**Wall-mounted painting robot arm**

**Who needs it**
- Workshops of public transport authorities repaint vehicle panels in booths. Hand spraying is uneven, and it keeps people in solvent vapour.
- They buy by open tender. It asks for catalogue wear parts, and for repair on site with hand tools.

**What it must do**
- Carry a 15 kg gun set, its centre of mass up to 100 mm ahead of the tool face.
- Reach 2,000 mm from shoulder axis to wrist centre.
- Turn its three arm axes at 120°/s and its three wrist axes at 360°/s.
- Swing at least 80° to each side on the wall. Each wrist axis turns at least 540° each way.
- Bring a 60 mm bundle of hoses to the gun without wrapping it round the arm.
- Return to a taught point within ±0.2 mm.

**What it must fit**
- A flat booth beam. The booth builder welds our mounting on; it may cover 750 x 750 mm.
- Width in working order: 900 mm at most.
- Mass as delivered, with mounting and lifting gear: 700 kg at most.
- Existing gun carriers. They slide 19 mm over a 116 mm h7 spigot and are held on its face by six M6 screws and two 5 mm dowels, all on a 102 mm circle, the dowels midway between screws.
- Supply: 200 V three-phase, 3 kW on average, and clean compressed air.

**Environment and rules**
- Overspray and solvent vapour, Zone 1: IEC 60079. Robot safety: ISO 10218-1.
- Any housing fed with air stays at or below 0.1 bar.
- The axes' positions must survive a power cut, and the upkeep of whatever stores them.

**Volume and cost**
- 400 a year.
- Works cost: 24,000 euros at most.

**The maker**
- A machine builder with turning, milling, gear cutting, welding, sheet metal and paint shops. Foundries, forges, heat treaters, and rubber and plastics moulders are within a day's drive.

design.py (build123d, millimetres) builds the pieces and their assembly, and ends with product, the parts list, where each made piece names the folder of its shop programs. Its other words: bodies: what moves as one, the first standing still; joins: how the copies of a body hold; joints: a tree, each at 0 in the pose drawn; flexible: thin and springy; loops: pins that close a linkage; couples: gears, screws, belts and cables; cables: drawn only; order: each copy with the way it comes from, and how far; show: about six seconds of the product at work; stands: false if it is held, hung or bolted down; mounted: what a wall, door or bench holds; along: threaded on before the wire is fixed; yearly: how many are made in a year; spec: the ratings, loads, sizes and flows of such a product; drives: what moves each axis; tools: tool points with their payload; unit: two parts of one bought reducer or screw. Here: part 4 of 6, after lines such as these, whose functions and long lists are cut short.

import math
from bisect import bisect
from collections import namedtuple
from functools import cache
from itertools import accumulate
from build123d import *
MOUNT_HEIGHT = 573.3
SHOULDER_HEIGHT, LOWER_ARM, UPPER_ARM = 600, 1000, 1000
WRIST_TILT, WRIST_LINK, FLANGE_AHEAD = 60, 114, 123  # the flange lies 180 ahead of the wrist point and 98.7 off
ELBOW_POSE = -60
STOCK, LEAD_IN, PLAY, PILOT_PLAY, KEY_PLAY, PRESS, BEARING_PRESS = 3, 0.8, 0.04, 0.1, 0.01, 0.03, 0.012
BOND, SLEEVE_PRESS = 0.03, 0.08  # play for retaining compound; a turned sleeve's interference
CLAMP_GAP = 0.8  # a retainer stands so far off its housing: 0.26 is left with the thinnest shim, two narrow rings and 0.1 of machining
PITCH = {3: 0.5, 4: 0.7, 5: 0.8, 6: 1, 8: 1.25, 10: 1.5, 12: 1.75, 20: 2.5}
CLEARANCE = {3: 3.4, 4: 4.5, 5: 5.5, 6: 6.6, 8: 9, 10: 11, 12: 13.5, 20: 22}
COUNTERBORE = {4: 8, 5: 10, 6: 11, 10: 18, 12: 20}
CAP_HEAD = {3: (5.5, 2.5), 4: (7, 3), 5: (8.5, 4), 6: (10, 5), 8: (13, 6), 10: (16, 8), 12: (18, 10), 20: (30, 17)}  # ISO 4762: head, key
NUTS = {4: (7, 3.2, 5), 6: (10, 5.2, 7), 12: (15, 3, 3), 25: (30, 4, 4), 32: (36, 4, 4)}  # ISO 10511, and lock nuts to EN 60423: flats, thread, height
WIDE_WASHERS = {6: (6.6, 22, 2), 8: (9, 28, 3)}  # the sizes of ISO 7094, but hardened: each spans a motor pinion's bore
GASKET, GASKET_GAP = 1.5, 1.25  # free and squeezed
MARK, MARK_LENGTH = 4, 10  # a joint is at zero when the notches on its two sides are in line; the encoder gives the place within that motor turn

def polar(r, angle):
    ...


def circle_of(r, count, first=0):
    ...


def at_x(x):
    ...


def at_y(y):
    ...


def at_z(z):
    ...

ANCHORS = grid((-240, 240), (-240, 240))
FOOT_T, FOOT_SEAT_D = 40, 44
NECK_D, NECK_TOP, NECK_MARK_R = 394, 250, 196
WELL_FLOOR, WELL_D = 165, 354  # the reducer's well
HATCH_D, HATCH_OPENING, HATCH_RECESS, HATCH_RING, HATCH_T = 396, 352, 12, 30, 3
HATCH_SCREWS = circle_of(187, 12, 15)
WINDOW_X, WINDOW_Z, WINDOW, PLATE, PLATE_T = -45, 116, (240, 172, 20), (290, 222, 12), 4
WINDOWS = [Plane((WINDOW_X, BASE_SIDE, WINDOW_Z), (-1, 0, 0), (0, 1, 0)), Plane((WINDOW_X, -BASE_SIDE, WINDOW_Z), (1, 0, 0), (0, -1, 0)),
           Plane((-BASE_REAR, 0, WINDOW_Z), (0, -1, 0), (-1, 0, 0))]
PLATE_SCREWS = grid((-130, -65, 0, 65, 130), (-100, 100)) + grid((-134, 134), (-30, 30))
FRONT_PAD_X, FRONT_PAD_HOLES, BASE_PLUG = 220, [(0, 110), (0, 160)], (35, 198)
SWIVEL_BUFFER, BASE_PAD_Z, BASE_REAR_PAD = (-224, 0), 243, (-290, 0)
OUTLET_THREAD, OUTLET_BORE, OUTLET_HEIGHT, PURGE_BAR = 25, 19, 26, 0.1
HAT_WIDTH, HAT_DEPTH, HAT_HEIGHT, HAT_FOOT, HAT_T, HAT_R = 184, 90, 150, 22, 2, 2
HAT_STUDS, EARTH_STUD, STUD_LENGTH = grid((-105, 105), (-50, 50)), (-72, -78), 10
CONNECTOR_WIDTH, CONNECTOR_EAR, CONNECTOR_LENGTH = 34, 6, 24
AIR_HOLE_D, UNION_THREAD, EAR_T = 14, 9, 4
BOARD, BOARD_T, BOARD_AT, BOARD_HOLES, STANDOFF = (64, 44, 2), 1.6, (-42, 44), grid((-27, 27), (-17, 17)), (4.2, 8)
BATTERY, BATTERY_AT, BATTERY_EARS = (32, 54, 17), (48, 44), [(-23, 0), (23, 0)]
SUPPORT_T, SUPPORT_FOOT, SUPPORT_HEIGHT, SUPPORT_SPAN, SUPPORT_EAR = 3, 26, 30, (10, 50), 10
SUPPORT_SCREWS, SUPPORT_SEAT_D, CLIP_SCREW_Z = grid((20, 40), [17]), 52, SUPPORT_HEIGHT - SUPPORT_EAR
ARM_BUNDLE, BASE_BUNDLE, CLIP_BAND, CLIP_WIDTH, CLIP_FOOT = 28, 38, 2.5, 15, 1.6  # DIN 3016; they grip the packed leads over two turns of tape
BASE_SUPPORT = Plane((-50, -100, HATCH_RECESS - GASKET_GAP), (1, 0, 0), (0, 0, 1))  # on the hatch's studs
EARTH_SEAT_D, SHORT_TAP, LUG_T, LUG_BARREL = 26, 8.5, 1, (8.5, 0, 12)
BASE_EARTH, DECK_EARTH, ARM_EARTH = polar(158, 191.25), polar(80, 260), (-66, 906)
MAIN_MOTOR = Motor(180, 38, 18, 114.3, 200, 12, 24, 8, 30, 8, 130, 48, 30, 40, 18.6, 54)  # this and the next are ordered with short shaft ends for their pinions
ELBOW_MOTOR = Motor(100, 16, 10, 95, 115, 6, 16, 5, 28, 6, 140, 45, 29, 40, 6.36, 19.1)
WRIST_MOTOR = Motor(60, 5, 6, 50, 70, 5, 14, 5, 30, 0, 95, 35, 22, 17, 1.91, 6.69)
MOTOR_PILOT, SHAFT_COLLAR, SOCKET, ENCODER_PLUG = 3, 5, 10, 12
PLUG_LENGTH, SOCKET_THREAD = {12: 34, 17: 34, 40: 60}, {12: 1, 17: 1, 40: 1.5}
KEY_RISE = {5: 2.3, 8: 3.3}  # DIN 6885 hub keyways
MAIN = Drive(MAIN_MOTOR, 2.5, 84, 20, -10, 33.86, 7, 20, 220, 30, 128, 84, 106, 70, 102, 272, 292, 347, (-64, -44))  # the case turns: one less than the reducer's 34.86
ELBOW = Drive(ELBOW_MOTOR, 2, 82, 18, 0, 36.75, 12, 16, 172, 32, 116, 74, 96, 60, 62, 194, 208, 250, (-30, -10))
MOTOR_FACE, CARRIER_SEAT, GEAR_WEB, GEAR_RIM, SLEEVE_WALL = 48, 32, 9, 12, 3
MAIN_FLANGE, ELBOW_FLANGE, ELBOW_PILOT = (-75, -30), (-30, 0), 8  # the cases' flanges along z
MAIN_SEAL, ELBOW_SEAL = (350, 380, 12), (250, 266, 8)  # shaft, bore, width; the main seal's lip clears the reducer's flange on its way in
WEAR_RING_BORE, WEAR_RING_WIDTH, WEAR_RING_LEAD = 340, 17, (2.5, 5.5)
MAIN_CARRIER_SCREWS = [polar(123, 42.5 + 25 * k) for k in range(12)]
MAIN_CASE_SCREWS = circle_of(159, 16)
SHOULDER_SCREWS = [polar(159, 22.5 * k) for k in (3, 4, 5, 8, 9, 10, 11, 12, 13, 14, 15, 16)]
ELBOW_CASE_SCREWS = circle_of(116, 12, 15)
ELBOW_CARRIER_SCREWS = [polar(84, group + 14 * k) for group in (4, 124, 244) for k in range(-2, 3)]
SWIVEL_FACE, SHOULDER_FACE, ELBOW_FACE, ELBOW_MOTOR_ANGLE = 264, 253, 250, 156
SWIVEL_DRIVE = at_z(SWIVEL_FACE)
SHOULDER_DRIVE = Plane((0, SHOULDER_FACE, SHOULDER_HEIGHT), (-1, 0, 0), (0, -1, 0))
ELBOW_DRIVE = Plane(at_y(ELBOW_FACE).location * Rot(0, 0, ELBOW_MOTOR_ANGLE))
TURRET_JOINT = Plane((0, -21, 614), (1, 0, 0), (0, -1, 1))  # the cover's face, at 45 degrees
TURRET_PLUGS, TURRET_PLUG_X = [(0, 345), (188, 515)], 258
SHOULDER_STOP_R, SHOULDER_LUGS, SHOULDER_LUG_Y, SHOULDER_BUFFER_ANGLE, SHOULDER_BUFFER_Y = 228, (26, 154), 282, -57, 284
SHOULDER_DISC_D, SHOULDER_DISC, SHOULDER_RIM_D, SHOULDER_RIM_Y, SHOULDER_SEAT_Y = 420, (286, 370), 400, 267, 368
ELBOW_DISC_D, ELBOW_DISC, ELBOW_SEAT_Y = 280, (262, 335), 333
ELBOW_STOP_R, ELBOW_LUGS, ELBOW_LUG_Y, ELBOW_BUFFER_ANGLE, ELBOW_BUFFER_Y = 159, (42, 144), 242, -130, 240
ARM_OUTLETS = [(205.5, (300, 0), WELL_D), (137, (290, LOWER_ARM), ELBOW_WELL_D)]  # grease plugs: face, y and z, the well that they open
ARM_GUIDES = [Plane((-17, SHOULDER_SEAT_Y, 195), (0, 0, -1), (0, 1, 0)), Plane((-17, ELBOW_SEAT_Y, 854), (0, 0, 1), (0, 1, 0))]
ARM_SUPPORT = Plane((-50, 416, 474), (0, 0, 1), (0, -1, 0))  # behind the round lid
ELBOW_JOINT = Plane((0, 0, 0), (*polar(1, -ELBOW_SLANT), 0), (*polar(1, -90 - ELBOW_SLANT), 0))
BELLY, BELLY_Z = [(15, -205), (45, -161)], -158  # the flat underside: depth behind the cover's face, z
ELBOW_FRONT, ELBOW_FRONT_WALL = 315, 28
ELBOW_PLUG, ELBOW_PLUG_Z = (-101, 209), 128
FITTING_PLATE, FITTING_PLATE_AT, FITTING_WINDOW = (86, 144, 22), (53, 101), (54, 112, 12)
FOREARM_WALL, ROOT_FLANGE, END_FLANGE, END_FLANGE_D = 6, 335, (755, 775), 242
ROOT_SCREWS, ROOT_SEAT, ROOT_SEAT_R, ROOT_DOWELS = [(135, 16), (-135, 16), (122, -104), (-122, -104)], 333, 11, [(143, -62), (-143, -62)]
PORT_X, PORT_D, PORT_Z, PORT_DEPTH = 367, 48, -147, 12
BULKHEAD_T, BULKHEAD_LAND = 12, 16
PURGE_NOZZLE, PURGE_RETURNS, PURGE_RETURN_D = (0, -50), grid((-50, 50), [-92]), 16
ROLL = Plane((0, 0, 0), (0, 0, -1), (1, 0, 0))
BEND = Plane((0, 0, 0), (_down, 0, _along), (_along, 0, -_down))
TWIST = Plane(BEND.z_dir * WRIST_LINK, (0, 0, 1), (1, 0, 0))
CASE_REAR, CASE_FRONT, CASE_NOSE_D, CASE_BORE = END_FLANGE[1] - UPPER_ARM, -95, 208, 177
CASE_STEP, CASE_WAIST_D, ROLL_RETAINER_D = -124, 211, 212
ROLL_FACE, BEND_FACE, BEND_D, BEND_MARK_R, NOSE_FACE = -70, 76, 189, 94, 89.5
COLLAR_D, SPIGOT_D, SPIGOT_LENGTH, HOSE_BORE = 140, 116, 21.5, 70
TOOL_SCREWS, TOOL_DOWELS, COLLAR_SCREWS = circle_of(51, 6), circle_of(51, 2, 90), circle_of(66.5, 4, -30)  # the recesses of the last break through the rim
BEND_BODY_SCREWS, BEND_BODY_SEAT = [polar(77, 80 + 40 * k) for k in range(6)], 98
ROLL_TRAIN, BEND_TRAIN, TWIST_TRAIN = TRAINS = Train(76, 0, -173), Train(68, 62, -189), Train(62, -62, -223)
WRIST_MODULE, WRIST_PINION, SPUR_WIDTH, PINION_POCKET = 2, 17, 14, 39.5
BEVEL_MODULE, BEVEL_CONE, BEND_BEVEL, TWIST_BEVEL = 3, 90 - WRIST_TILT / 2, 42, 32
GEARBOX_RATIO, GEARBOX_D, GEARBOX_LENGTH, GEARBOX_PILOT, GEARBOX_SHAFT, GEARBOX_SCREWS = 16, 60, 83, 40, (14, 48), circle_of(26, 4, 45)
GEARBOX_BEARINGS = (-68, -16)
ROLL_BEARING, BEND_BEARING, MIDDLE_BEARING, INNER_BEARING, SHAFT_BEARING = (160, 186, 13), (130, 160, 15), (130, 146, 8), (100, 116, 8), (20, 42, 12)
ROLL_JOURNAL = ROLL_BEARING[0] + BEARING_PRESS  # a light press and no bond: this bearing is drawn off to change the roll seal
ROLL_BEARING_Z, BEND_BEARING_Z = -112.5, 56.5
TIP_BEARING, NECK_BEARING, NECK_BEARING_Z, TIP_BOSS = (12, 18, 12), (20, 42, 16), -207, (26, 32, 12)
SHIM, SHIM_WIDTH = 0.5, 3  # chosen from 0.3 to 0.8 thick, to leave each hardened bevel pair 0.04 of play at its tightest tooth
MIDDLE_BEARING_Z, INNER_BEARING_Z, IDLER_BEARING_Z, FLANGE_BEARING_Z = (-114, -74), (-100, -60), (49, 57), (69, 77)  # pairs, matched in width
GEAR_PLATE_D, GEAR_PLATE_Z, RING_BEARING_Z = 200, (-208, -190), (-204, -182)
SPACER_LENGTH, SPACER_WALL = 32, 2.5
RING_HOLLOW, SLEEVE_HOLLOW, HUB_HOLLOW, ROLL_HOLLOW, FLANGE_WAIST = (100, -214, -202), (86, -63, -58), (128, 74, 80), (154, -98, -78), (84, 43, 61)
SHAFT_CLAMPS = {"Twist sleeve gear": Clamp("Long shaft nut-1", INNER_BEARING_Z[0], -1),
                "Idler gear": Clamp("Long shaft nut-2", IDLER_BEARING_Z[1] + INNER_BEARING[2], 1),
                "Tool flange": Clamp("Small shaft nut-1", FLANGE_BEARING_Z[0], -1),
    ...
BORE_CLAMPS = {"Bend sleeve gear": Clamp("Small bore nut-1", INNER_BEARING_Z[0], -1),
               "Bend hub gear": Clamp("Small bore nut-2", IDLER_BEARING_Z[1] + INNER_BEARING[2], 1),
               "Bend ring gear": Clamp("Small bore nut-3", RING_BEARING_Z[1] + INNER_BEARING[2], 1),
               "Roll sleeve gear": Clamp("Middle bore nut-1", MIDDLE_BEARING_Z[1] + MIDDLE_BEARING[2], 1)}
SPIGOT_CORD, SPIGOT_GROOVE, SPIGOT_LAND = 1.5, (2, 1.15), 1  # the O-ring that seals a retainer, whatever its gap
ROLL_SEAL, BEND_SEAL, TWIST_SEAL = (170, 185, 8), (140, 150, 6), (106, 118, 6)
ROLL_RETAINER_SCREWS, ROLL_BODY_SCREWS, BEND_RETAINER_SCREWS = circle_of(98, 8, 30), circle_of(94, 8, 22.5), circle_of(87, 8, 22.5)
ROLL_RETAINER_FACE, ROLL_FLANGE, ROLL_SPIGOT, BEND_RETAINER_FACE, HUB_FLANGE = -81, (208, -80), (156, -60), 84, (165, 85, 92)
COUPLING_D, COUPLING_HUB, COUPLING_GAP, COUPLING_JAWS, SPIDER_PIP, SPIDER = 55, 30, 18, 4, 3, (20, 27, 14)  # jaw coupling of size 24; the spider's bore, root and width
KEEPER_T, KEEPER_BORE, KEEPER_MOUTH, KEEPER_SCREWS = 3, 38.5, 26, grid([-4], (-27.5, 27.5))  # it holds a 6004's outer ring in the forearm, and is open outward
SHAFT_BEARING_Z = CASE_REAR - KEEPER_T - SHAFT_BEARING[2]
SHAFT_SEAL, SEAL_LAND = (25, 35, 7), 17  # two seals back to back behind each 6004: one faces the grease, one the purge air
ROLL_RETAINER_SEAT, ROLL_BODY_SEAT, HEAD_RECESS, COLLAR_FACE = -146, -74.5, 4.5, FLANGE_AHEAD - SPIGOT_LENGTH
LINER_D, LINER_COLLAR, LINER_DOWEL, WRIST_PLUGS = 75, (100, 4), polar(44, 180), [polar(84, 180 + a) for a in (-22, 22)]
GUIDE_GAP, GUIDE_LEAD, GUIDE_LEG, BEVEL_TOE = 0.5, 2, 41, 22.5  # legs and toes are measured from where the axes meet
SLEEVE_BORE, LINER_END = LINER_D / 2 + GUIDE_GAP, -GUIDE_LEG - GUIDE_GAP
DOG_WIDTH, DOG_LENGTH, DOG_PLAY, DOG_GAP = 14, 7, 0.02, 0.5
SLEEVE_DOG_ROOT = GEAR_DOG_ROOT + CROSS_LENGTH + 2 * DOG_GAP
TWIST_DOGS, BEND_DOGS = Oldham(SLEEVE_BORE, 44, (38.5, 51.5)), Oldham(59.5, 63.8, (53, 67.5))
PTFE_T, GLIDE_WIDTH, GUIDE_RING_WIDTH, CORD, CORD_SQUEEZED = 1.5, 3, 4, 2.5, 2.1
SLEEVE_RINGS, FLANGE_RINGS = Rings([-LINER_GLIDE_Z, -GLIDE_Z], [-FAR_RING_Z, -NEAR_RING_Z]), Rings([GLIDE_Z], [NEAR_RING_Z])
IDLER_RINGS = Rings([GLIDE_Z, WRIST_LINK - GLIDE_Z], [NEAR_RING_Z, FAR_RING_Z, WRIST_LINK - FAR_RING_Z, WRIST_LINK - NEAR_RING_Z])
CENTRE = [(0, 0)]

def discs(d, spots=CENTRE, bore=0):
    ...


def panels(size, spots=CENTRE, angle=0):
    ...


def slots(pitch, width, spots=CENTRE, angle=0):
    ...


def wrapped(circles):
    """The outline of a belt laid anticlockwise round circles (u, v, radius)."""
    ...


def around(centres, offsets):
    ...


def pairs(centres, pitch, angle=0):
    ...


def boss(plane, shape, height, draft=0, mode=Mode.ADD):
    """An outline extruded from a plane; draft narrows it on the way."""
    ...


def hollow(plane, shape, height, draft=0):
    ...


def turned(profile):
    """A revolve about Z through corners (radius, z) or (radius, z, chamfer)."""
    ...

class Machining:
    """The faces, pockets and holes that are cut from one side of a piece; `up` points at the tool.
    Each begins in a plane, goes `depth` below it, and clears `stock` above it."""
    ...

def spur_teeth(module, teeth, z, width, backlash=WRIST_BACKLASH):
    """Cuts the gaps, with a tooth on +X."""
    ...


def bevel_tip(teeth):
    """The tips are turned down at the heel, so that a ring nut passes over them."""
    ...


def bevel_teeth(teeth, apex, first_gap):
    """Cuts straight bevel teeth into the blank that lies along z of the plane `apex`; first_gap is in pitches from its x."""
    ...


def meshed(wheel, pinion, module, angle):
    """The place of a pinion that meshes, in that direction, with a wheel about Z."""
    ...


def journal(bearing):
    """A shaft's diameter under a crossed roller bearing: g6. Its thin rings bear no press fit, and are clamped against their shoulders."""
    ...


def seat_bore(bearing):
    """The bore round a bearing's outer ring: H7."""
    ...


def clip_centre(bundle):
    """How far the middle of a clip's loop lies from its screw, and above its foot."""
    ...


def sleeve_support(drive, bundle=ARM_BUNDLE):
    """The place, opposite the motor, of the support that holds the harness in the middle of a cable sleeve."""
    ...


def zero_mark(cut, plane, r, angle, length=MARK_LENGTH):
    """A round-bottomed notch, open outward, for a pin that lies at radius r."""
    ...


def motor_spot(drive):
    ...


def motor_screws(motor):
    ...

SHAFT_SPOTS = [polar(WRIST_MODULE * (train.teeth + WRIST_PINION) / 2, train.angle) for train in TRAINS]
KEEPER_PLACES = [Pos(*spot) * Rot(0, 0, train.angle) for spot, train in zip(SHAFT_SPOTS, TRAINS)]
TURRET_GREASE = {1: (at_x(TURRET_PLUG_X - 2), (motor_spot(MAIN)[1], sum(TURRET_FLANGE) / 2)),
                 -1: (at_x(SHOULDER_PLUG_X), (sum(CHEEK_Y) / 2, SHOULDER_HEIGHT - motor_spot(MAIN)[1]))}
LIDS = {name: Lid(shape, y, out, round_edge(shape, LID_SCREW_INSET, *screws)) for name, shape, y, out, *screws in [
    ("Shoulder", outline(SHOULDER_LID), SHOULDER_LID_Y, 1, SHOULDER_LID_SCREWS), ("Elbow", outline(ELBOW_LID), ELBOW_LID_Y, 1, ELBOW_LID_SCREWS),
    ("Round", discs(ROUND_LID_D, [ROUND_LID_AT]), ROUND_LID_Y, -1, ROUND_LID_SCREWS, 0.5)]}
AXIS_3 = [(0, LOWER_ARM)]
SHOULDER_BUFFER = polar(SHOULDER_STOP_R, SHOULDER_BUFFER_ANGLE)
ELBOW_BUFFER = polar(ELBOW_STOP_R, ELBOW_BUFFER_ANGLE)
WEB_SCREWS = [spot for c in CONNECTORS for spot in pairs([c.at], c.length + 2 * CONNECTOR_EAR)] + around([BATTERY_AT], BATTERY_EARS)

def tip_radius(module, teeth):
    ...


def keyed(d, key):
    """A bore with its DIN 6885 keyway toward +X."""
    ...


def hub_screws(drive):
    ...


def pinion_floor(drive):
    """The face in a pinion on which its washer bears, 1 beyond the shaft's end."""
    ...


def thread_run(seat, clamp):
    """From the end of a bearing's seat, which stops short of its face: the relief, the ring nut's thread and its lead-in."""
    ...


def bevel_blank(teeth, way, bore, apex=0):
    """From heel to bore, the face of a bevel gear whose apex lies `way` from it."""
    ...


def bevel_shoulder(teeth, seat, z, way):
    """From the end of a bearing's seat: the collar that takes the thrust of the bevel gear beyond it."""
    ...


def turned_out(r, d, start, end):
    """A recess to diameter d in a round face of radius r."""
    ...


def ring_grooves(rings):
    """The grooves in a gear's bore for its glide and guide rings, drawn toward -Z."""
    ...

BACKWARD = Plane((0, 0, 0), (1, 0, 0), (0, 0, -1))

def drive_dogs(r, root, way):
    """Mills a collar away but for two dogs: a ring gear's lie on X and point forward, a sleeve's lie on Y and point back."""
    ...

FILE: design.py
def make_twist_sleeve():
    (mouth_d, wide, narrow), seat, end = SLEEVE_HOLLOW, journal(INNER_BEARING) / 2, SLEEVE_DOG_ROOT - DOG_LENGTH
    thread = thread_run(seat, SHAFT_CLAMPS["Twist sleeve gear"])[::-1]
    waist = thread[0][0]
    with BuildPart() as part:
        turned([(mouth_d / 2, end, 0.5), (waist, end, 0.5), *thread, *bevel_shoulder(TWIST_BEVEL, seat, INNER_BEARING_Z[1] + INNER_BEARING[2], 1),
                *bevel_blank(TWIST_BEVEL, 1, SLEEVE_BORE), *ring_grooves(SLEEVE_RINGS), (SLEEVE_BORE, narrow), (mouth_d / 2, wide)])
        drive_dogs(waist, SLEEVE_DOG_ROOT, -1)
        bevel_teeth(TWIST_BEVEL, BACKWARD, 0.5)
    return part.part


def make_bend_sleeve():
    (mouth, waist, _), seat, bore = BEND_DOGS, journal(MIDDLE_BEARING) / 2, seat_bore(INNER_BEARING) / 2
    end, stop = SLEEVE_DOG_ROOT - DOG_LENGTH, INNER_BEARING_Z[1] + INNER_BEARING[2]
    with BuildPart() as part:
        turned([(mouth, end, 0.5), (waist, end, 0.5), *thread_run(seat, SHAFT_CLAMPS["Bend sleeve gear"])[::-1],
                *bevel_shoulder(BEND_BEVEL, seat, MIDDLE_BEARING_Z[1] + MIDDLE_BEARING[2], 1), *bevel_blank(BEND_BEVEL, 1, bore - 3), (bore - 3, stop), (bore, stop),
                *thread_run(bore, BORE_CLAMPS["Bend sleeve gear"])])
        drive_dogs(waist, SLEEVE_DOG_ROOT, -1)
        bevel_teeth(BEND_BEVEL, BACKWARD, 0.5)
    return part.part


def make_roll_sleeve():
    z, tip, seat, shoulder = ROLL_TRAIN.z, tip_radius(WRIST_MODULE, ROLL_TRAIN.teeth), ROLL_JOURNAL / 2, ROLL_SEAL[0] / 2
    (flange_d, flange_z), (spigot_d, front), bore, rear = ROLL_FLANGE, ROLL_SPIGOT, seat_bore(MIDDLE_BEARING) / 2, MIDDLE_BEARING_Z[0]
    spigot, stop, neck = (spigot_d - PLAY) / 2, ROLL_BEARING_Z + ROLL_BEARING[2], tip - 2.75 * WRIST_MODULE
    thread = thread_run(seat, SHAFT_CLAMPS["Roll sleeve gear"])[::-1]
    with BuildPart() as part:
        turned([(bore - 4.5, z, 0.5), (tip, z, 1), (tip, z + SPUR_WIDTH), (neck, z + SPUR_WIDTH), (neck, thread[0][1]),
                *thread, (seat, stop), (shoulder, stop, 1), (shoulder, flange_z), (flange_d / 2, flange_z, 0.8), (flange_d / 2, ROLL_FACE, 0.8),
                (spigot, ROLL_FACE), (spigot, front, 0.5), *thread_run(bore, BORE_CLAMPS["Roll sleeve gear"])[::-1], *turned_out(bore, *ROLL_HOLLOW)[::-1],
                (bore, rear), (bore - 3, rear), (bore - 3, rear - 8), (bore - 4.5, rear - 10)])
        with Machining("Flange", (0, 0, -1)) as cut:
            cut.seat("Screw seats", at_z(ROLL_BODY_SEAT), ROLL_BODY_SCREWS, COUNTERBORE[5], ROLL_BODY_SEAT - flange_z)
            cut.drill("Screw holes", at_z(ROLL_BODY_SEAT), ROLL_BODY_SCREWS, CLEARANCE[5], ROLL_FACE - ROLL_BODY_SEAT + 0.5)
            zero_mark(cut, at_z(flange_z), flange_d / 2, -90, ROLL_FACE - flange_z + 0.5)
        spur_teeth(WRIST_MODULE, ROLL_TRAIN.teeth, z, SPUR_WIDTH)
    return part.part


def make_bend_hub():
    seat, shoulder, bore, (flange_d, flange_z, face) = journal(BEND_BEARING) / 2, BEND_SEAL[0] / 2, seat_bore(INNER_BEARING) / 2, HUB_FLANGE
    stop, flange, near = BEND_BEARING_Z + BEND_BEARING[2], (flange_d - PLAY) / 2, IDLER_BEARING_Z[0] - SHIM
    thread, (mouth_d, narrow, wide) = thread_run(bore, BORE_CLAMPS["Bend hub gear"])[::-1], HUB_HOLLOW
    with BuildPart() as part:
        turned([*bevel_blank(BEND_BEVEL, -1, bore - 3)[::-1], *thread_run(seat, SHAFT_CLAMPS["Bend hub gear"])[::-1], (seat, stop), (shoulder, stop, 1),
                (shoulder, flange_z), (flange, flange_z, 0.5), (flange, face, 0.5), (mouth_d / 2, face, 1), (mouth_d / 2, wide), (thread[0][0], narrow),
                *thread, (bore, near), (bore - 3, near)])
        with Machining("Flange", (0, 0, 1)) as cut:
            cut.tap("Body screws", at_z(face), BEND_BODY_SCREWS, 5, face - flange_z + 2)
        bevel_teeth(BEND_BEVEL, Plane.XY, 0)
    return part.part


def make_idler_gear():
    seat = journal(INNER_BEARING) / 2
    with BuildPart() as part:
        turned([*bevel_blank(TWIST_BEVEL, -1, SLEEVE_BORE)[::-1], *bevel_shoulder(TWIST_BEVEL, seat, IDLER_BEARING_Z[0], -1)[::-1],
                *thread_run(seat, SHAFT_CLAMPS["Idler gear"]), *bevel_blank(TWIST_BEVEL, 1, SLEEVE_BORE, WRIST_LINK), *ring_grooves(IDLER_RINGS)])
        bevel_teeth(TWIST_BEVEL, Plane.XY, 0)
        bevel_teeth(TWIST_BEVEL, BACKWARD.offset(-WRIST_LINK), 0)
    return part.part


def make_tool_flange():
    seat, neck, stop, back = journal(INNER_BEARING) / 2, TWIST_SEAL[0] / 2, FLANGE_BEARING_Z[1] + INNER_BEARING[2], COLLAR_FACE + 0.5
    with BuildPart() as part:
        turned([*bevel_blank(TWIST_BEVEL, -1, SLEEVE_BORE)[::-1], *turned_out(bevel_tip(TWIST_BEVEL), *FLANGE_WAIST),
                *thread_run(seat, SHAFT_CLAMPS["Tool flange"])[::-1], (seat, stop), (neck, stop, 0.5),
                (neck, back), (SPIGOT_D / 2, back, 0.5), (SPIGOT_D / 2, FLANGE_AHEAD, LEAD_IN), (HOSE_BORE / 2, FLANGE_AHEAD, 1),
                (HOSE_BORE / 2, -LINER_END, 0.5), (SLEEVE_BORE, -LINER_END), *ring_grooves(FLANGE_RINGS)])
        with Machining("Tool face", (0, 0, 1)) as cut:
            cut.tap("Tool screws", at_z(FLANGE_AHEAD), TOOL_SCREWS, 6, 12)
            cut.ream("Dowel holes", at_z(FLANGE_AHEAD), TOOL_DOWELS, 5, 10)
        bevel_teeth(TWIST_BEVEL, Plane.XY, 0.5)
    return part.part


@cache
def make_spacer(bearing, length=SPACER_LENGTH, outer=False):
    """It lies between two inner rings, or two outer ones. The two spacers of a pair of bearings are ground to length together."""
    bore, outside = (bearing[1] / 2 - SPACER_WALL, bearing[1] / 2 - 0.1) if outer else (bearing[0] / 2 + 0.1, bearing[0] / 2 + SPACER_WALL)
    with BuildPart() as part:
        turned([(bore, 0, 0.3), (outside, 0, 0.3), (outside, length, 0.3), (bore, length, 0.3)])
    return part.part


@cache
def make_shim(bearing):
    """It lies against the bearing's outer ring."""
    with BuildPart() as part:
        boss(Plane.XY, discs(bearing[1] - 0.4, bore=bearing[1] - 2 * SHIM_WIDTH), SHIM)
    return part.part


def retainer(bearing, stop, housing, face, d, seal):
    """A ring that clamps a bearing's outer ring at `stop` and stands off its housing's face at `housing`. It has an O-ring on its spigot, and the lip seal under its face."""
    spigot, bore, back = (bearing[1] - PLAY) / 2, (bearing[0] + bearing[1]) / 4 + 1, housing + CLAMP_GAP
    root, near, far = groove_root(bearing) / 2, stop + SPIGOT_LAND, stop + SPIGOT_LAND + SPIGOT_GROOVE[0]
    turned([(bore, stop), (spigot, stop, 0.4), (spigot, near), (root, near), (root, far), (spigot, far), (spigot, back), (d / 2, back, 0.3), (d / 2, face, 0.5),
            (seal[1] / 2, face, 0.5), (seal[1] / 2, face - seal[2]), (bore, face - seal[2])])


def groove_root(bearing):
    return bearing[1] - 2 * SPIGOT_GROOVE[1]


def sunk_screws(cut, housing, face, screws):
    cut.seat("Screw seats", at_z(face - HEAD_RECESS), screws, COUNTERBORE[4], HEAD_RECESS)
    cut.drill("Screw holes", at_z(face - HEAD_RECESS), screws, CLEARANCE[4], face - HEAD_RECESS - housing - CLAMP_GAP + 0.5)


def make_roll_retainer():
    """The roll sleeve's flange covers its face, so its screws come from behind, through the gear case."""
    with BuildPart() as part:
        retainer(ROLL_BEARING, ROLL_BEARING_Z + ROLL_BEARING[2], CASE_FRONT, ROLL_RETAINER_FACE, ROLL_RETAINER_D, ROLL_SEAL)
        with Machining("Back", (0, 0, -1)) as cut:
            cut.tap("Screw holes", at_z(CASE_FRONT + CLAMP_GAP), ROLL_RETAINER_SCREWS, 5, 10, 11.5)
            zero_mark(cut, at_z(CASE_FRONT), ROLL_FLANGE[0] / 2, -90, ROLL_RETAINER_FACE - CASE_FRONT + 0.5)
    return part.part


def make_bend_retainer():
    with BuildPart() as part:
        retainer(BEND_BEARING, BEND_BEARING_Z + BEND_BEARING[2], BEND_FACE, BEND_RETAINER_FACE, BEND_D, BEND_SEAL)
        with Machining("Face", (0, 0, 1)) as cut:
            sunk_screws(cut, BEND_FACE, BEND_RETAINER_FACE, BEND_RETAINER_SCREWS)
            zero_mark(cut, at_z(BEND_RETAINER_FACE), BEND_MARK_R, 90, BEND_RETAINER_FACE - BEND_FACE)
    return part.part


def make_flange_collar():
    with BuildPart() as part:
        retainer(INNER_BEARING, FLANGE_BEARING_Z[1] + INNER_BEARING[2], NOSE_FACE, COLLAR_FACE, COLLAR_D, TWIST_SEAL)
        with Machining("Face", (0, 0, 1)) as cut:
            sunk_screws(cut, NOSE_FACE, COLLAR_FACE, COLLAR_SCREWS)
            zero_mark(cut, at_z(COLLAR_FACE), TWIST_SEAL[1] / 2 + MARK, 90, MARK / 2)  # in line with a dowel hole of the tool face
    return part.part


def make_hose_liner():
    r, bore, (collar_d, collar_t), start = LINER_D / 2, HOSE_BORE / 2, LINER_COLLAR, END_FLANGE[0] + 1 - UPPER_ARM
    seat, collar = r + SLEEVE_PRESS / 2, CASE_REAR - collar_t
    with BuildPart() as part:
        turned([(bore, start, 0.5), (seat, start, 0.5), (seat, collar), (collar_d / 2, collar), (collar_d / 2, CASE_REAR),
                (r, CASE_REAR), (r, LINER_END, 0.8), (bore, LINER_END, 0.5)])
        with Machining("Collar", (0, 0, -1)) as cut:
            cut.drill("Dowel hole", at_z(collar), [LINER_DOWEL], CLEARANCE[4], collar_t + 1)
    return part.part


GUIDE_BEND_R = BEVEL_TOE / math.tan(math.radians(WRIST_TILT / 2))
GUIDE_LEGS = [(BACKWARD, GUIDE_LEG), (Plane(Rot(0, -WRIST_TILT, 0)), WRIST_LINK / 2 - GUIDE_GAP)]


def elbow_of(section, beyond=0):
    """A section carried round a hose guide's bend, and along both legs."""
    revolve(at_z(-BEVEL_TOE) * section, Axis((-GUIDE_BEND_R, 0, -BEVEL_TOE), (0, -1, 0)), WRIST_TILT)
    for plane, length in GUIDE_LEGS:
        boss(plane.offset(BEVEL_TOE), section, length + beyond - BEVEL_TOE)


@cache
def make_hose_guide():
    """A round bend that keeps the hoses off a pair of bevel gears, and the grease in. Its ground legs lie in the two gears' bores, which hold it still."""
    with BuildPart() as part:
        elbow_of(discs(LINER_D, bore=HOSE_BORE))
        for plane, length in GUIDE_LEGS:
            end = part.faces().filter_by(plane)[0]
            chamfer(end.outer_wire().edges(), LEAD_IN, GUIDE_LEAD, reference=end)
    return part.part


# ---- Bought units


def thread_holes(threads):
    add([Solid.make_cylinder(t["d"] / 2, abs(t["to"][2] - t["from"][2]), Plane(t["from"], z_dir=Vector(t["to"]) - Vector(t["from"]))) for t in threads], mode=Mode.SUBTRACT)


def threads(d, spots, z0, z1, pitch=0, male=False):
    return [{"male": male, "d": d, "pitch": pitch or PITCH[d], "from": (*spot, z0), "to": (*spot, z1)} for spot in spots]


def case_threads():
    return threads(12, MAIN_CASE_SCREWS, MAIN_FLANGE[0], MAIN_FLANGE[0] + 26)


def carrier_threads(drive):
    return threads(12, MAIN_CARRIER_SCREWS, 0, -24) if drive is MAIN else threads(10, ELBOW_CARRIER_SCREWS, -drive.length, 20 - drive.length)


def input_threads(drive):
    return threads(6, hub_screws(drive), drive.gear_z, drive.gear_z - 14)


def sleeve_seal(drive):
    return drive.sleeve_d, drive.sleeve_d + 15, 8


def far_wall(drive):
    """The inner edge of a reducer's far wall, with the seat of the sleeve's seal."""
    bore, (_, seal_d, seal_width), end = drive.sleeve_d / 2 + 2, sleeve_seal(drive), -drive.length
    return [(bore, drive.discs[0] - PLAY), (bore, end + seal_width), (seal_d / 2, end + seal_width), (seal_d / 2, end)]


@cache
def make_reducer_case(drive):
    bore, pilot, flange, hub = drive.carrier_d / 2 + PLAY, (drive.pilot_d - PILOT_PLAY) / 2, drive.case_d / 2, drive.hub_d / 2 + PLAY
    (low, high), (first, last) = (MAIN_FLANGE, (-90, -16)) if drive is MAIN else (ELBOW_FLANGE, (-50, ELBOW_PILOT))
    outside = [(bore, first), (pilot, first, 1), (pilot, low), (flange, low, 1.5), (flange, high, 0.5), (pilot, high), (pilot, last, 1), (bore, last)]
    with BuildPart() as part:
        if drive is MAIN:
            turned([*outside, (bore, drive.discs[0] - PLAY), *far_wall(drive), (bore, -drive.length, 1)])
            thread_holes(case_threads())
        else:
            turned([*outside, (bore, 0), (hub, 0), (hub, drive.discs[1] + PLAY), (bore, drive.discs[1] + PLAY)])
            hollow(at_z(low), discs(CLEARANCE[10], ELBOW_CASE_SCREWS), high - low)
    return part.part


@cache
def make_reducer_carrier(drive):
    r, hub, (low, high) = (drive.carrier_d - PILOT_PLAY) / 2, drive.hub_d / 2 + PLAY, drive.discs
    with BuildPart() as part:
        turned([(hub, high + PLAY), (r, high + PLAY), (r, 0, 1), (hub, 0)] if drive is MAIN else [*far_wall(drive), (r, -drive.length, 1), (r, low - PLAY)])
        thread_holes(carrier_threads(drive))
    return part.part


@cache
def make_reducer_input(drive):
    hub, spigot, bore, r, (low, high) = drive.hub_d / 2, (drive.spigot_d - PLAY) / 2, drive.sleeve_d / 2 + 2, drive.carrier_d / 2, drive.discs
    with BuildPart() as part:
        turned([(bore, low), (r, low), (r, high), (hub, high), (hub, drive.gear_z), (spigot, drive.gear_z), (spigot, drive.gear_z + 6, 0.5), (bore, drive.gear_z + 6)])
        thread_holes(input_threads(drive))
    return part.part


def motor_end(motor):
    return motor.stator + motor.brake + motor.encoder


def encoder_cap(motor):
    return 0.55 * motor.frame + 21


def sockets(motor):
    """Thread and place of the power socket and of the encoder socket."""
    out = motor.frame / 5 + 1
    return [(motor.plug, (min(out, (encoder_cap(motor) - motor.plug) / 2 - 2), 0)), (ENCODER_PLUG, (-out, 0))]


def motor_frame(motor):
    """The square frame, its corners relieved for the flange screws."""
    with BuildSketch() as sketch:
        RectangleRounded(motor.frame, motor.frame, motor.corner)
        with Locations(*circle_of(motor.pcd / 2 + motor.screw, 4, 45)):
            Circle(2.3 * motor.screw, mode=Mode.SUBTRACT)
    return sketch.sketch


@cache
def make_motor_stator(motor):
    with BuildPart() as part:
        boss(Plane.XY, panels((motor.frame, motor.frame, motor.corner)), motor.flange)
        boss(at_z(motor.flange), motor_frame(motor), motor.stator - motor.flange)
        boss(Plane.XY, discs(motor.pilot - PLAY), -MOTOR_PILOT)
        hollow(Plane.XY, discs(CLEARANCE[motor.screw], motor_screws(motor)), motor.flange)
        hollow(at_z(-MOTOR_PILOT), discs(motor.shaft + 4 + 2 * PLAY), motor.stator)
        hollow(at_z(motor.stator), discs(motor.frame / 2 + 2), 2 * motor.flange - motor.stator)
    return part.part


def shaft_key(d, key, z, length):
    boss(at_z(z), panels((key - 1, key - KEY_PLAY, 0.3), [(d / 2 + KEY_RISE[key] - 0.3 - (key - 1) / 2, 0)]), length)


def shaft_threads(motor):
    return threads(motor.end_screw, CENTRE, -motor.shaft_length, 2 * motor.end_screw + 3 - motor.shaft_length) if motor.end_screw else []


@cache
def make_motor_rotor(motor):
    with BuildPart() as part:
        boss(at_z(-motor.shaft_length), discs(motor.shaft - PLAY), motor.shaft_length)
        chamfer(part.edges().sort_by(Axis.Z)[0], 0.5)
        boss(at_z(-SHAFT_COLLAR), discs(motor.shaft + 4), SHAFT_COLLAR + motor_end(motor) - 10)
        boss(at_z(2 * motor.flange + 5), discs(motor.frame / 2), motor.stator - 2 * motor.flange - 10)
        shaft_key(motor.shaft, motor.key, 2 - motor.shaft_length, motor.shaft_length - SHAFT_COLLAR - 4)
        if motor.end_screw:
            thread_holes(shaft_threads(motor))
    return part.part


@cache
def make_motor_brake(motor):
    with BuildPart() as part:
        boss(at_z(motor.stator), motor_frame(motor), motor.brake)
        hollow(at_z(motor.stator), discs(motor.shaft + 4 + 2 * PLAY), motor.brake)
    return part.part


@cache
def make_motor_encoder(motor):
    with BuildPart() as part:
        boss(at_z(motor_end(motor)), discs(encoder_cap(motor)), -motor.encoder)
        fillet(part.edges().sort_by(Axis.Z)[-1], 1.5)
        hollow(at_z(motor_end(motor) - 9), discs(motor.shaft + 6), -motor.encoder)
        for d, spot in sockets(motor):
            boss(at_z(motor_end(motor)), discs(d, [spot], d - 4), SOCKET)
            boss(at_z(motor_end(motor)), panels((3, 2, 0.3), around([spot], [(d / 2 - 2.5, 0)])), SOCKET)  # the key
    return part.part


@cache
def make_plug(d):
    """A keyed round plug whose ring nut takes a socket of that thread."""
    with BuildPart() as part:
        turned([(d / 2, 0), (d / 2 + 2.5, 0, 0.5), (d / 2 + 2.5, 13, 0.5), (d / 2 + 1, 13), (d / 2 + 1, PLUG_LENGTH[d] - 9), (d / 2 - 1.5, PLUG_LENGTH[d] - 1),
                (0, PLUG_LENGTH[d] - 1), (0, SOCKET - 1), (d / 2, SOCKET - 1)])
    return part.part


GEARBOX_THREADS = threads(5, GEARBOX_SCREWS, 0, -11) + threads(5, motor_screws(WRIST_MOTOR), -GEARBOX_LENGTH, 13 - GEARBOX_LENGTH)


@cache
def make_gearbox_case():
    with BuildPart() as part:
        boss(Plane.XY, discs(GEARBOX_D), -GEARBOX_LENGTH)
        boss(Plane.XY, discs(GEARBOX_PILOT - PLAY), MOTOR_PILOT)
        boss(at_z(-GEARBOX_LENGTH), panels((WRIST_MOTOR.frame + 2, WRIST_MOTOR.frame + 2, 5)), 18)
        hollow(at_z(-GEARBOX_LENGTH), discs(WRIST_MOTOR.pilot), MOTOR_PILOT + 1)
        hollow(at_z(MOTOR_PILOT), discs(GEARBOX_D / 2 + 2 * PLAY), -GEARBOX_LENGTH)
        for z in GEARBOX_BEARINGS:
            hollow(at_z(z - PLAY), discs(GEARBOX_PILOT + 2 * PLAY), 10 + 2 * PLAY)
        thread_holes(GEARBOX_THREADS)
    return part.part


@cache
def make_gearbox_input():
    with BuildPart() as part:
        boss(at_z(SHAFT_COLLAR - GEARBOX_LENGTH), discs(GEARBOX_D / 2), GEARBOX_LENGTH / 2 - SHAFT_COLLAR - PLAY)
        boss(at_z(GEARBOX_BEARINGS[0]), discs(GEARBOX_PILOT), 10)
        hollow(at_z(-GEARBOX_LENGTH), keyed(WRIST_MOTOR.shaft, WRIST_MOTOR.key), WRIST_MOTOR.shaft_length + 2)
    return part.part


@cache
def make_gearbox_output():
    d, length = GEARBOX_SHAFT
    with BuildPart() as part:
        boss(at_z(MOTOR_PILOT), discs(GEARBOX_D / 2), -GEARBOX_LENGTH / 2 - MOTOR_PILOT)
        boss(at_z(GEARBOX_BEARINGS[1]), discs(GEARBOX_PILOT), 10)
        boss(Plane.XY, discs(d), length)
        chamfer(part.edges().sort_by(Axis.Z)[-1], 0.5)
    return part.part


def jaws(count, first, bore):
    """Sectors of a jaw coupling; the jaws of both hubs and the spider's lobes fill the circle."""
    half = 45 / COUPLING_JAWS
    with BuildSketch() as sketch:
        with PolarLocations(0, count, first):
            Polygon((0, 0), polar(COUPLING_D, -half), polar(COUPLING_D, half), align=None)
        add(discs(COUPLING_D, bore=bore), mode=Mode.INTERSECT)
    return sketch.sketch


@cache
def make_coupling_hub(bore):
    """Four M5 screws between the jaws draw a taper ring onto the slit hub and shrink it on its shaft."""
    with BuildPart() as part:
        turned([(bore / 2, -COUPLING_HUB, 0.5), (COUPLING_D / 2, -COUPLING_HUB, 0.5), (COUPLING_D / 2, 0), (bore / 2, 0)])
        boss(Plane.XY, jaws(COUPLING_JAWS, 0, SPIDER[1] + 1), (COUPLING_GAP + SPIDER[2]) / 2)
        with BuildSketch():
            with PolarLocations((COUPLING_D + SPIDER[1]) / 4, COUPLING_JAWS, 180 / COUPLING_JAWS):
                RegularPolygon(CAP_HEAD[5][1] / 2, 6, major_radius=False)
        extrude(amount=-3, mode=Mode.SUBTRACT)
    return part.part


@cache
def make_coupling_spider():
    """The pips on its lobes keep it midway between the hubs."""
    bore, root, width = SPIDER
    with BuildPart() as part:
        boss(Plane.XY, discs(root, bore=bore), width)
        boss(Plane.XY, jaws(2 * COUPLING_JAWS, 90 / COUPLING_JAWS, bore + 1), width)
        boss(at_z((width - COUPLING_GAP) / 2), discs(SPIDER_PIP, circle_of((COUPLING_D + root) / 4, 2 * COUPLING_JAWS, 90 / COUPLING_JAWS)), COUPLING_GAP)
    return part.part


@cache
def make_seal_land():
    """Its lead-in is toward -Z."""
    bore, outside = SHAFT_BEARING[0] / 2, SHAFT_SEAL[0] / 2
    with BuildPart() as part:
        turned([(bore, -SEAL_LAND, 0.3), (outside - LEAD_IN, -SEAL_LAND), (outside, 2 - SEAL_LAND), (outside, 0, 0.3), (bore, 0, 0.3)])
    return part.part


@cache
def make_inner_ring(bearing):
    bore, outside, width = bearing
    split_r = 13.5 if bearing in (SHAFT_BEARING, NECK_BEARING) else (bore + outside) / 4 - PLAY
    with BuildPart() as part:
        turned([(bore / 2, 0, 0.3), (split_r, 0), (split_r, width), (bore / 2, width, 0.3)])
    return part.part


@cache
def make_outer_ring(bearing):
    bore, outside, width = bearing
    split_r = 13.5 + PLAY if bearing in (SHAFT_BEARING, NECK_BEARING) else (bore + outside) / 4
    with BuildPart() as part:
        turned([(split_r, 0), (outside / 2, 0, 0.3), (outside / 2, width, 0.3), (split_r, width)])
    return part.part


@cache
def make_tip_bearing():
    """A drawn cup is larger than its bore until it is pressed in."""
    bore, outside, width = (TIP_BEARING[0] + PLAY) / 2, (TIP_BEARING[1] + PRESS) / 2, TIP_BEARING[2]
    with BuildPart() as part:
        turned([(bore, 0), (outside, 0, 0.5), (outside, width, 0.5), (bore, width)])
    return part.part


@cache
def make_wear_ring():
    """The main seal's land. Its lead-in is toward -Z."""
    bore, outside, (drop, length) = WEAR_RING_BORE / 2, MAIN_SEAL[0] / 2, WEAR_RING_LEAD
    with BuildPart() as part:
        turned([(bore, -WEAR_RING_WIDTH), (outside - drop, -WEAR_RING_WIDTH), (outside, length - WEAR_RING_WIDTH), (outside, 0), (bore, 0, 1.5)])
    return part.part


@cache
def make_lip_seal(seal):
    """Its open side, toward +Z, faces the grease."""
    shaft, bore, width = seal[0] / 2, seal[1] / 2, seal[2]
    wall = (bore - shaft) / 4
    with BuildPart() as part:
        turned([(bore, 0), (bore, width), (bore - wall, width), (bore - wall, wall), (shaft + 2 * wall, wall), (shaft + wall, 0.75 * width),
                (shaft - 0.3, 0.6 * width), (shaft + wall, 0)])
    return part.part


@cache
def make_o_ring(bore, cord):
    with BuildPart() as part:
        Torus((bore + cord) / 2, cord / 2)
    return part.part


@cache
def make_guide_ring():
    """A slit band that springs into its groove."""
    with BuildPart() as part:
        with BuildSketch():
            add(discs(LINER_D + 2 * PTFE_T, bore=LINER_D + 2 * PLAY))
            Rectangle(LINER_D, 3, align=(Align.MIN, Align.CENTER), mode=Mode.SUBTRACT)
        extrude(amount=GUIDE_RING_WIDTH)
    return part.part


@cache
def make_screw(d, length):
    head, key = CAP_HEAD[d]
    with BuildPart() as part:
        turned([(0, -length), (d / 2, -length, min(0.6, d / 10)), (d / 2, 0), (head / 2, 0), (head / 2, d, d / 10), (0, d)])
        with BuildSketch(at_z(d)):
            RegularPolygon(key / 2, 6, major_radius=False)
        extrude(amount=-0.55 * d, mode=Mode.SUBTRACT)
    return part.part


@cache
def make_nut(d):
    flats, thread, height = NUTS[d]
    with BuildPart() as part:
        with BuildSketch():
            RegularPolygon(flats / 2, 6, major_radius=False)
        extrude(amount=thread)
        boss(Plane.XY, discs(0.9 * flats), height)
        hollow(Plane.XY, discs(d), height)
    return part.part


@cache
def make_dowel(d, length):
    with BuildPart() as part:
        turned([(0, 0), (d / 2, 0, 0.6), (d / 2, length, 0.6), (0, length)])
    return part.part


@cache
def make_ring(bore, d, length):
    with BuildPart() as part:
        boss(Plane.XY, discs(d, bore=bore), length)
    return part.part


@cache
def make_union(d, bore, height):
    """A cable gland, air fitting or blanking plug with its thread toward -Z."""
    with BuildPart() as part:
        with BuildSketch():
            RegularPolygon(d / 2 + 2.5, 6, major_radius=False)
        extrude(amount=min(height, 6))
        boss(Plane.XY, discs(d), -UNION_THREAD)
        if bore:
            boss(Plane.XY, discs(d + 3), height)
            fillet(part.edges().sort_by(Axis.Z)[-1], d / 8)
            hollow(at_z(height), discs(bore), -height - UNION_THREAD)
    return part.part


def make_relief_valve():
    with BuildPart() as part:
        add(make_union(OUTLET_THREAD, OUTLET_BORE, OUTLET_HEIGHT))
        boss(at_z(OUTLET_HEIGHT / 2), discs(OUTLET_THREAD), 2)
    return part.part


@cache
def make_screw_plug():
    with BuildPart() as part:
        turned([(0, -8), (5, -8, 0.6), (5, 0), (7, 0), (7, 3, 0.5), (0, 3)])
        with BuildSketch(at_z(3)):
            RegularPolygon(2.5, 6, major_radius=False)
        extrude(amount=-5, mode=Mode.SUBTRACT)
    return part.part


def make_core_plug():
    r, wall = (PORT_D + 3 * PRESS) / 2, 1.5
    with BuildPart() as part:
        turned([(0, 0), (r, 0, 1), (r, PORT_DEPTH - 1), (r - wall, PORT_DEPTH - 1), (r - wall, wall), (0, wall)])
    return part.part


@cache
def make_weld_stud():
    with BuildPart() as part:
        turned([(0, 0), (3, 0), (3, STUD_LENGTH, 0.5), (0, STUD_LENGTH)])
    return part.part


@cache
def make_harness_clip(bundle):
    """A rubber-lined P-clip with its screw on Z and its loop along Y."""
    reach, r = clip_centre(bundle)
    with BuildPart() as part:
        boss(Plane.XY, panels((reach + 8, CLIP_WIDTH - 1, 3), [(reach / 2 - 3, 0)]), CLIP_FOOT)
        boss(at_y(CLIP_WIDTH / 2), discs(2 * r - 0.4, [(reach, r)], bundle), CLIP_WIDTH)
        hollow(Plane.XY, discs(CLEARANCE[6]), CLIP_FOOT)
    return part.part


@cache
def make_earth_lug():
    reach, _, height = LUG_BARREL
    with BuildPart() as part:
        boss(Plane.XY, wrapped([(0, 0, 5.5), (reach, 0, 3)]), LUG_T)
        boss(Plane.XY, discs(5.6, [(reach, 0)]), height)
        hollow(Plane.XY, discs(CLEARANCE[6]), LUG_T)
    return part.part


@cache
def make_grommet():
    r, bore = AIR_HOLE_D / 2, 4.2
    with BuildPart() as part:
        turned([(bore, -2), (r + 1, -2, 0.8), (r + 1, 0), (r, 0), (r, HAT_T), (r + 3, HAT_T), (r + 3, HAT_T + 2, 0.8), (bore, HAT_T + 2)])
    return part.part

@cache
def make_connector(connector):
    """A mated, keyed multi-pole connector whose flange lies under Z = 0."""
    pitch = connector.length + 2 * CONNECTOR_EAR
    with BuildPart() as part:
        boss(at_z(-CONNECTOR_LENGTH), panels((connector.length, CONNECTOR_WIDTH, 3)), 2 * CONNECTOR_LENGTH)
        boss(Plane.XY, panels((pitch + 10, CONNECTOR_WIDTH + 4, 4)), -EAR_T)
        hollow(Plane.XY, discs(CLEARANCE[4], pairs(CENTRE, pitch)), -EAR_T)
    return part.part


def make_battery_pack():
    width, length, height = BATTERY
    with BuildPart() as part:
        boss(Plane.XY, panels((width, length, 3)), -height)
        boss(Plane.XY, slots(2 * BATTERY_EARS[1][0], 12), -EAR_T)
        hollow(Plane.XY, discs(CLEARANCE[4], BATTERY_EARS), -EAR_T)
    return part.part


# ---- Where things lie. On the wall axis 1 points along -y, and the robot's front is down.

FLIP = Rot(180, 0, 0)
ROBOT = Plane((0, 0, MOUNT_HEIGHT), (0, 0, -1), (0, -1, 0)).location
ARM = ROBOT * Pos(0, 0, SHOULDER_HEIGHT)
UPPER = ARM * Pos(0, 0, LOWER_ARM) * Rot(0, -ELBOW_POSE, 0)
WRIST = UPPER * Pos(UPPER_ARM, 0, 0)
AXIS_1, AXIS_2, AXIS_3_DRIVE = ROBOT * SWIVEL_DRIVE.location, ROBOT * SHOULDER_DRIVE.location, UPPER * ELBOW_DRIVE.location
AXIS_4, AXIS_5, AXIS_6 = (WRIST * plane.location for plane in (ROLL, BEND, TWIST))
MAIN_AXES = [AXIS_1, AXIS_2]
ELBOW_CARRIER = ARM * at_y(ELBOW_FACE).location * Pos(*AXIS_3[0])


def up(z):
    return Pos(0, 0, z)


def on(frames, spots, z=0, flip=False):
    """Places at those spots of each frame, z above it."""
    return [frame * Pos(*spot, z) * (FLIP if flip else Pos()) for frame in (frames if isinstance(frames, list) else [frames]) for spot in spots]


def pinion_place(axis, drive):
    return axis * meshed(drive.wheel, drive.pinion, drive.module, drive.angle)


def lid_place(name, thickness, gap=GASKET_GAP):
    lid = LIDS[name]
    return ARM * at_y(lid.y + lid.out * gap + (thickness if lid.out > 0 else 0)).location


MAIN_PINIONS, ELBOW_PINION = [pinion_place(axis, MAIN) for axis in MAIN_AXES], pinion_place(AXIS_3_DRIVE, ELBOW)
MAIN_MOTORS, ELBOW_MOTORS = on(MAIN_AXES, [motor_spot(MAIN)], MOTOR_FACE), on(AXIS_3_DRIVE, [motor_spot(ELBOW)], MOTOR_FACE)
GEARBOX_FACE = ELBOW_FRONT - BULKHEAD_T - UPPER_ARM
GEARBOXES, WRIST_MOTORS = on(AXIS_4, SHAFT_SPOTS, GEARBOX_FACE), on(AXIS_4, SHAFT_SPOTS, GEARBOX_FACE - GEARBOX_LENGTH, True)
SHAFTS = [AXIS_4 * meshed(train.teeth, WRIST_PINION, WRIST_MODULE, train.angle) for train in TRAINS]
MOTORS = [(at, motor) for places, motor in ((MAIN_MOTORS, MAIN_MOTOR), (ELBOW_MOTORS, ELBOW_MOTOR), (WRIST_MOTORS, WRIST_MOTOR)) for at in places]
POWER_PLUGS, ENCODER_PLUGS = ([at * Pos(*sockets(motor)[k][1], motor_end(motor) + 1) for at, motor in MOTORS] for k in (0, 1))
SMALL_BEARINGS = [axis * up(z) for axis, pair in ((AXIS_4, INNER_BEARING_Z), (AXIS_5, IDLER_BEARING_Z), (AXIS_6, FLANGE_BEARING_Z), (AXIS_4, RING_BEARING_Z)) for z in pair]
SQUEEZE = (GASKET_GAP - GASKET) / 2
WINDOW_PLATES = [ROBOT * window.offset(GASKET_GAP).location for window in WINDOWS]
ENTRY = WINDOW_PLATES[2]
WEB = ENTRY * up(-HAT_DEPTH)
BOARD_PLACE = WEB * Pos(*BOARD_AT, HAT_T - STANDOFF[1]) * Rot(0, 180, 0)
HATCH = ROBOT * up(HATCH_RECESS - GASKET_GAP) * FLIP
TURRET_COVER, ELBOW_COVER = ROBOT * TURRET_JOINT.offset(GASKET_GAP).location, UPPER * ELBOW_JOINT.offset(GASKET_GAP).location
FITTING = UPPER * Pos(*FITTING_PLATE_AT, BELLY_Z - GASKET_GAP) * FLIP
UNDER = up(SQUEEZE - GASKET_GAP)  # from a cover to its gasket
BUFFERS = [ROBOT * Pos(*SWIVEL_BUFFER, NECK_TOP) * Rot(0, 0, 90), ARM * at_y(SHOULDER_BUFFER_Y).location * Pos(*SHOULDER_BUFFER) * Rot(0, 0, SHOULDER_BUFFER_ANGLE + 90),
           UPPER * at_y(ELBOW_BUFFER_Y).location * Pos(*ELBOW_BUFFER) * Rot(0, 0, ELBOW_BUFFER_ANGLE + 90) * FLIP]
PLUGS = [*on(ROBOT * at_x(FRONT_PAD_X).location, [BASE_PLUG]), *on(ROBOT * at_x(TURRET_PLUG_X).location, TURRET_PLUGS),
         *[on(ROBOT * plane.location, [spot], flip=side < 0)[0] for side, (plane, spot) in TURRET_GREASE.items()], *on(UPPER, [ELBOW_PLUG], ELBOW_PLUG_Z),
         *on(AXIS_4, WRIST_PLUGS, END_FLANGE[0] + 1 - UPPER_ARM, True), *[ARM * at_x(x).location * Pos(*spot) for x, spot, _ in ARM_OUTLETS]]
PINION_WASHERS = [at * up(pinion_floor(drive)) * FLIP for at, drive in zip([*MAIN_PINIONS, ELBOW_PINION], (MAIN, MAIN, ELBOW))]
GUIDES = [AXIS_4 * Rot(0, 0, 180), AXIS_6 * Rot(0, 180, 0)]
SEALED_BORES = {"Twist sleeve gear": (AXIS_4, SLEEVE_RINGS), "Idler gear": (AXIS_5, IDLER_RINGS), "Tool flange": (AXIS_6, FLANGE_RINGS)}
GLIDE_RINGS, GUIDE_RINGS = ([(gear, axis * up(z)) for gear, (axis, rings) in SEALED_BORES.items() for z in rings[kind]] for kind in (0, 1))
SMALL_SHIMS = [SMALL_BEARINGS[2] * up(-SHIM), SMALL_BEARINGS[4] * up(-SHIM)]
KEEPERS = [AXIS_4 * up(CASE_REAR - KEEPER_T) * at for at in KEEPER_PLACES]
SHAFT_SEALS = [at for flip in (True, False) for at in on(AXIS_4, SHAFT_SPOTS, SHAFT_BEARING_Z - 1 - SHAFT_SEAL[2], flip)]
CLAMPS = [*SHAFT_CLAMPS.items(), *BORE_CLAMPS.items()]
NUT_PLACES = {clamp.nut: {"Idler gear": AXIS_5, "Bend hub gear": AXIS_5, "Tool flange": AXIS_6}.get(piece, AXIS_4) * up(clamp.z) * (FLIP if clamp.way < 0 else Pos())
              for piece, clamp in CLAMPS}
NOZZLE = UPPER * at_x(ELBOW_FRONT - BULKHEAD_T).location * Pos(*PURGE_NOZZLE) * FLIP
WASHERS = {"Shoulder case": on(ARM * at_y(SHOULDER_SEAT_Y).location, SHOULDER_SCREWS, flip=True), "Root": on(UPPER * at_x(ROOT_SEAT).location, ROOT_SCREWS),
           "Elbow carrier": on(ARM * at_y(ELBOW_SEAT_Y).location, around(AXIS_3, ELBOW_CARRIER_SCREWS), flip=True)}
# The harness is gripped in the base, at both decks of the turret, halfway up the lower arm and at the elbow's deck.
# The large clips at the ends of the lower arm only guide it, and it twists in them.
SUPPORTS = [ROBOT * sleeve_support(SWIVEL_DRIVE, BASE_BUNDLE).location, ROBOT * sleeve_support(SHOULDER_DRIVE).location, *[ARM * support.location for support in ARM_GUIDES],
            UPPER * sleeve_support(ELBOW_DRIVE).location, ARM * ARM_SUPPORT.location, ROBOT * BASE_SUPPORT.location]
CLIPS = [at * Plane.XZ.location * Pos(0, CLIP_SCREW_Z) * Rot(0, 0, angle) for at, angle in zip(SUPPORTS, (180, 180, 90, 90, 180, 90, 90))]
LARGE_CLIPS, SMALL_CLIPS = (1, 3, 4, 7), (2, 5, 6)  # by the numbers of their supports
HATCH_STUDS = on(SUPPORTS[-1], SUPPORT_SCREWS)
STUDS = on(ENTRY, [*HAT_STUDS, EARTH_STUD], flip=True)
LUGS = [*on(ROBOT, [BASE_EARTH], WELL_FLOOR + 2, True), *on(AXIS_1, [DECK_EARTH], MOTOR_FACE), *on(ARM * at_y(ELBOW_SEAT_Y).location, [ARM_EARTH], flip=True),
        *on(AXIS_3_DRIVE, [DECK_EARTH], MOTOR_FACE), STUDS[-1]]

BLUE, GREY, YELLOW, WHITE, BLACK = "#3b6396 paint", "#77736b paint", "#e3b23c paint", "#e9e4da paint", "blackened steel"
Screws = namedtuple("Screws", "d length finish places")
# Screws are of class 12.9, or A4-80 where stainless, and go in with thread locker. Metal joints round a grease or pressure room
# and the plugs' threads get anaerobic sealant. Neither is drawn
# These draw a thin ring across a gap, and get less than their class's torque: presser and bend retainer screws 1.5 N m, main pinion screws 16, the elbow's 7.
SCREWS = {
    "Anchor bolt": Screws(20, 70, "zinc steel", on(ROBOT, ANCHORS, FOOT_T + 3)),
    "Window screw": Screws(6, 16, BLUE, on(WINDOW_PLATES, PLATE_SCREWS, PLATE_T)),
    "Hatch screw": Screws(6, 12, BLACK, on(HATCH, HATCH_SCREWS, HATCH_T)),
    "Connector screw": Screws(4, 12, "zinc steel", on(WEB, WEB_SCREWS, -EAR_T, True)),
    "Support screw": Screws(6, 10, "zinc steel", on(SUPPORTS[:-1], SUPPORT_SCREWS, SUPPORT_T)),
    "Clip screw": Screws(6, 12, "zinc steel", on(CLIPS, CENTRE, CLIP_FOOT)),
    "Earth screw": Screws(6, 8, "zinc steel", on(LUGS[:4], CENTRE, LUG_T)),
    "Main pinion screw": Screws(8, 16, BLACK, on(PINION_WASHERS[:2], CENTRE, WIDE_WASHERS[8][2])),
    "Elbow pinion screw": Screws(6, 12, BLACK, on(PINION_WASHERS[2], CENTRE, WIDE_WASHERS[6][2])),
    "Board screw": Screws(3, 6, "zinc steel", on(BOARD_PLACE, BOARD_HOLES, BOARD_T)),
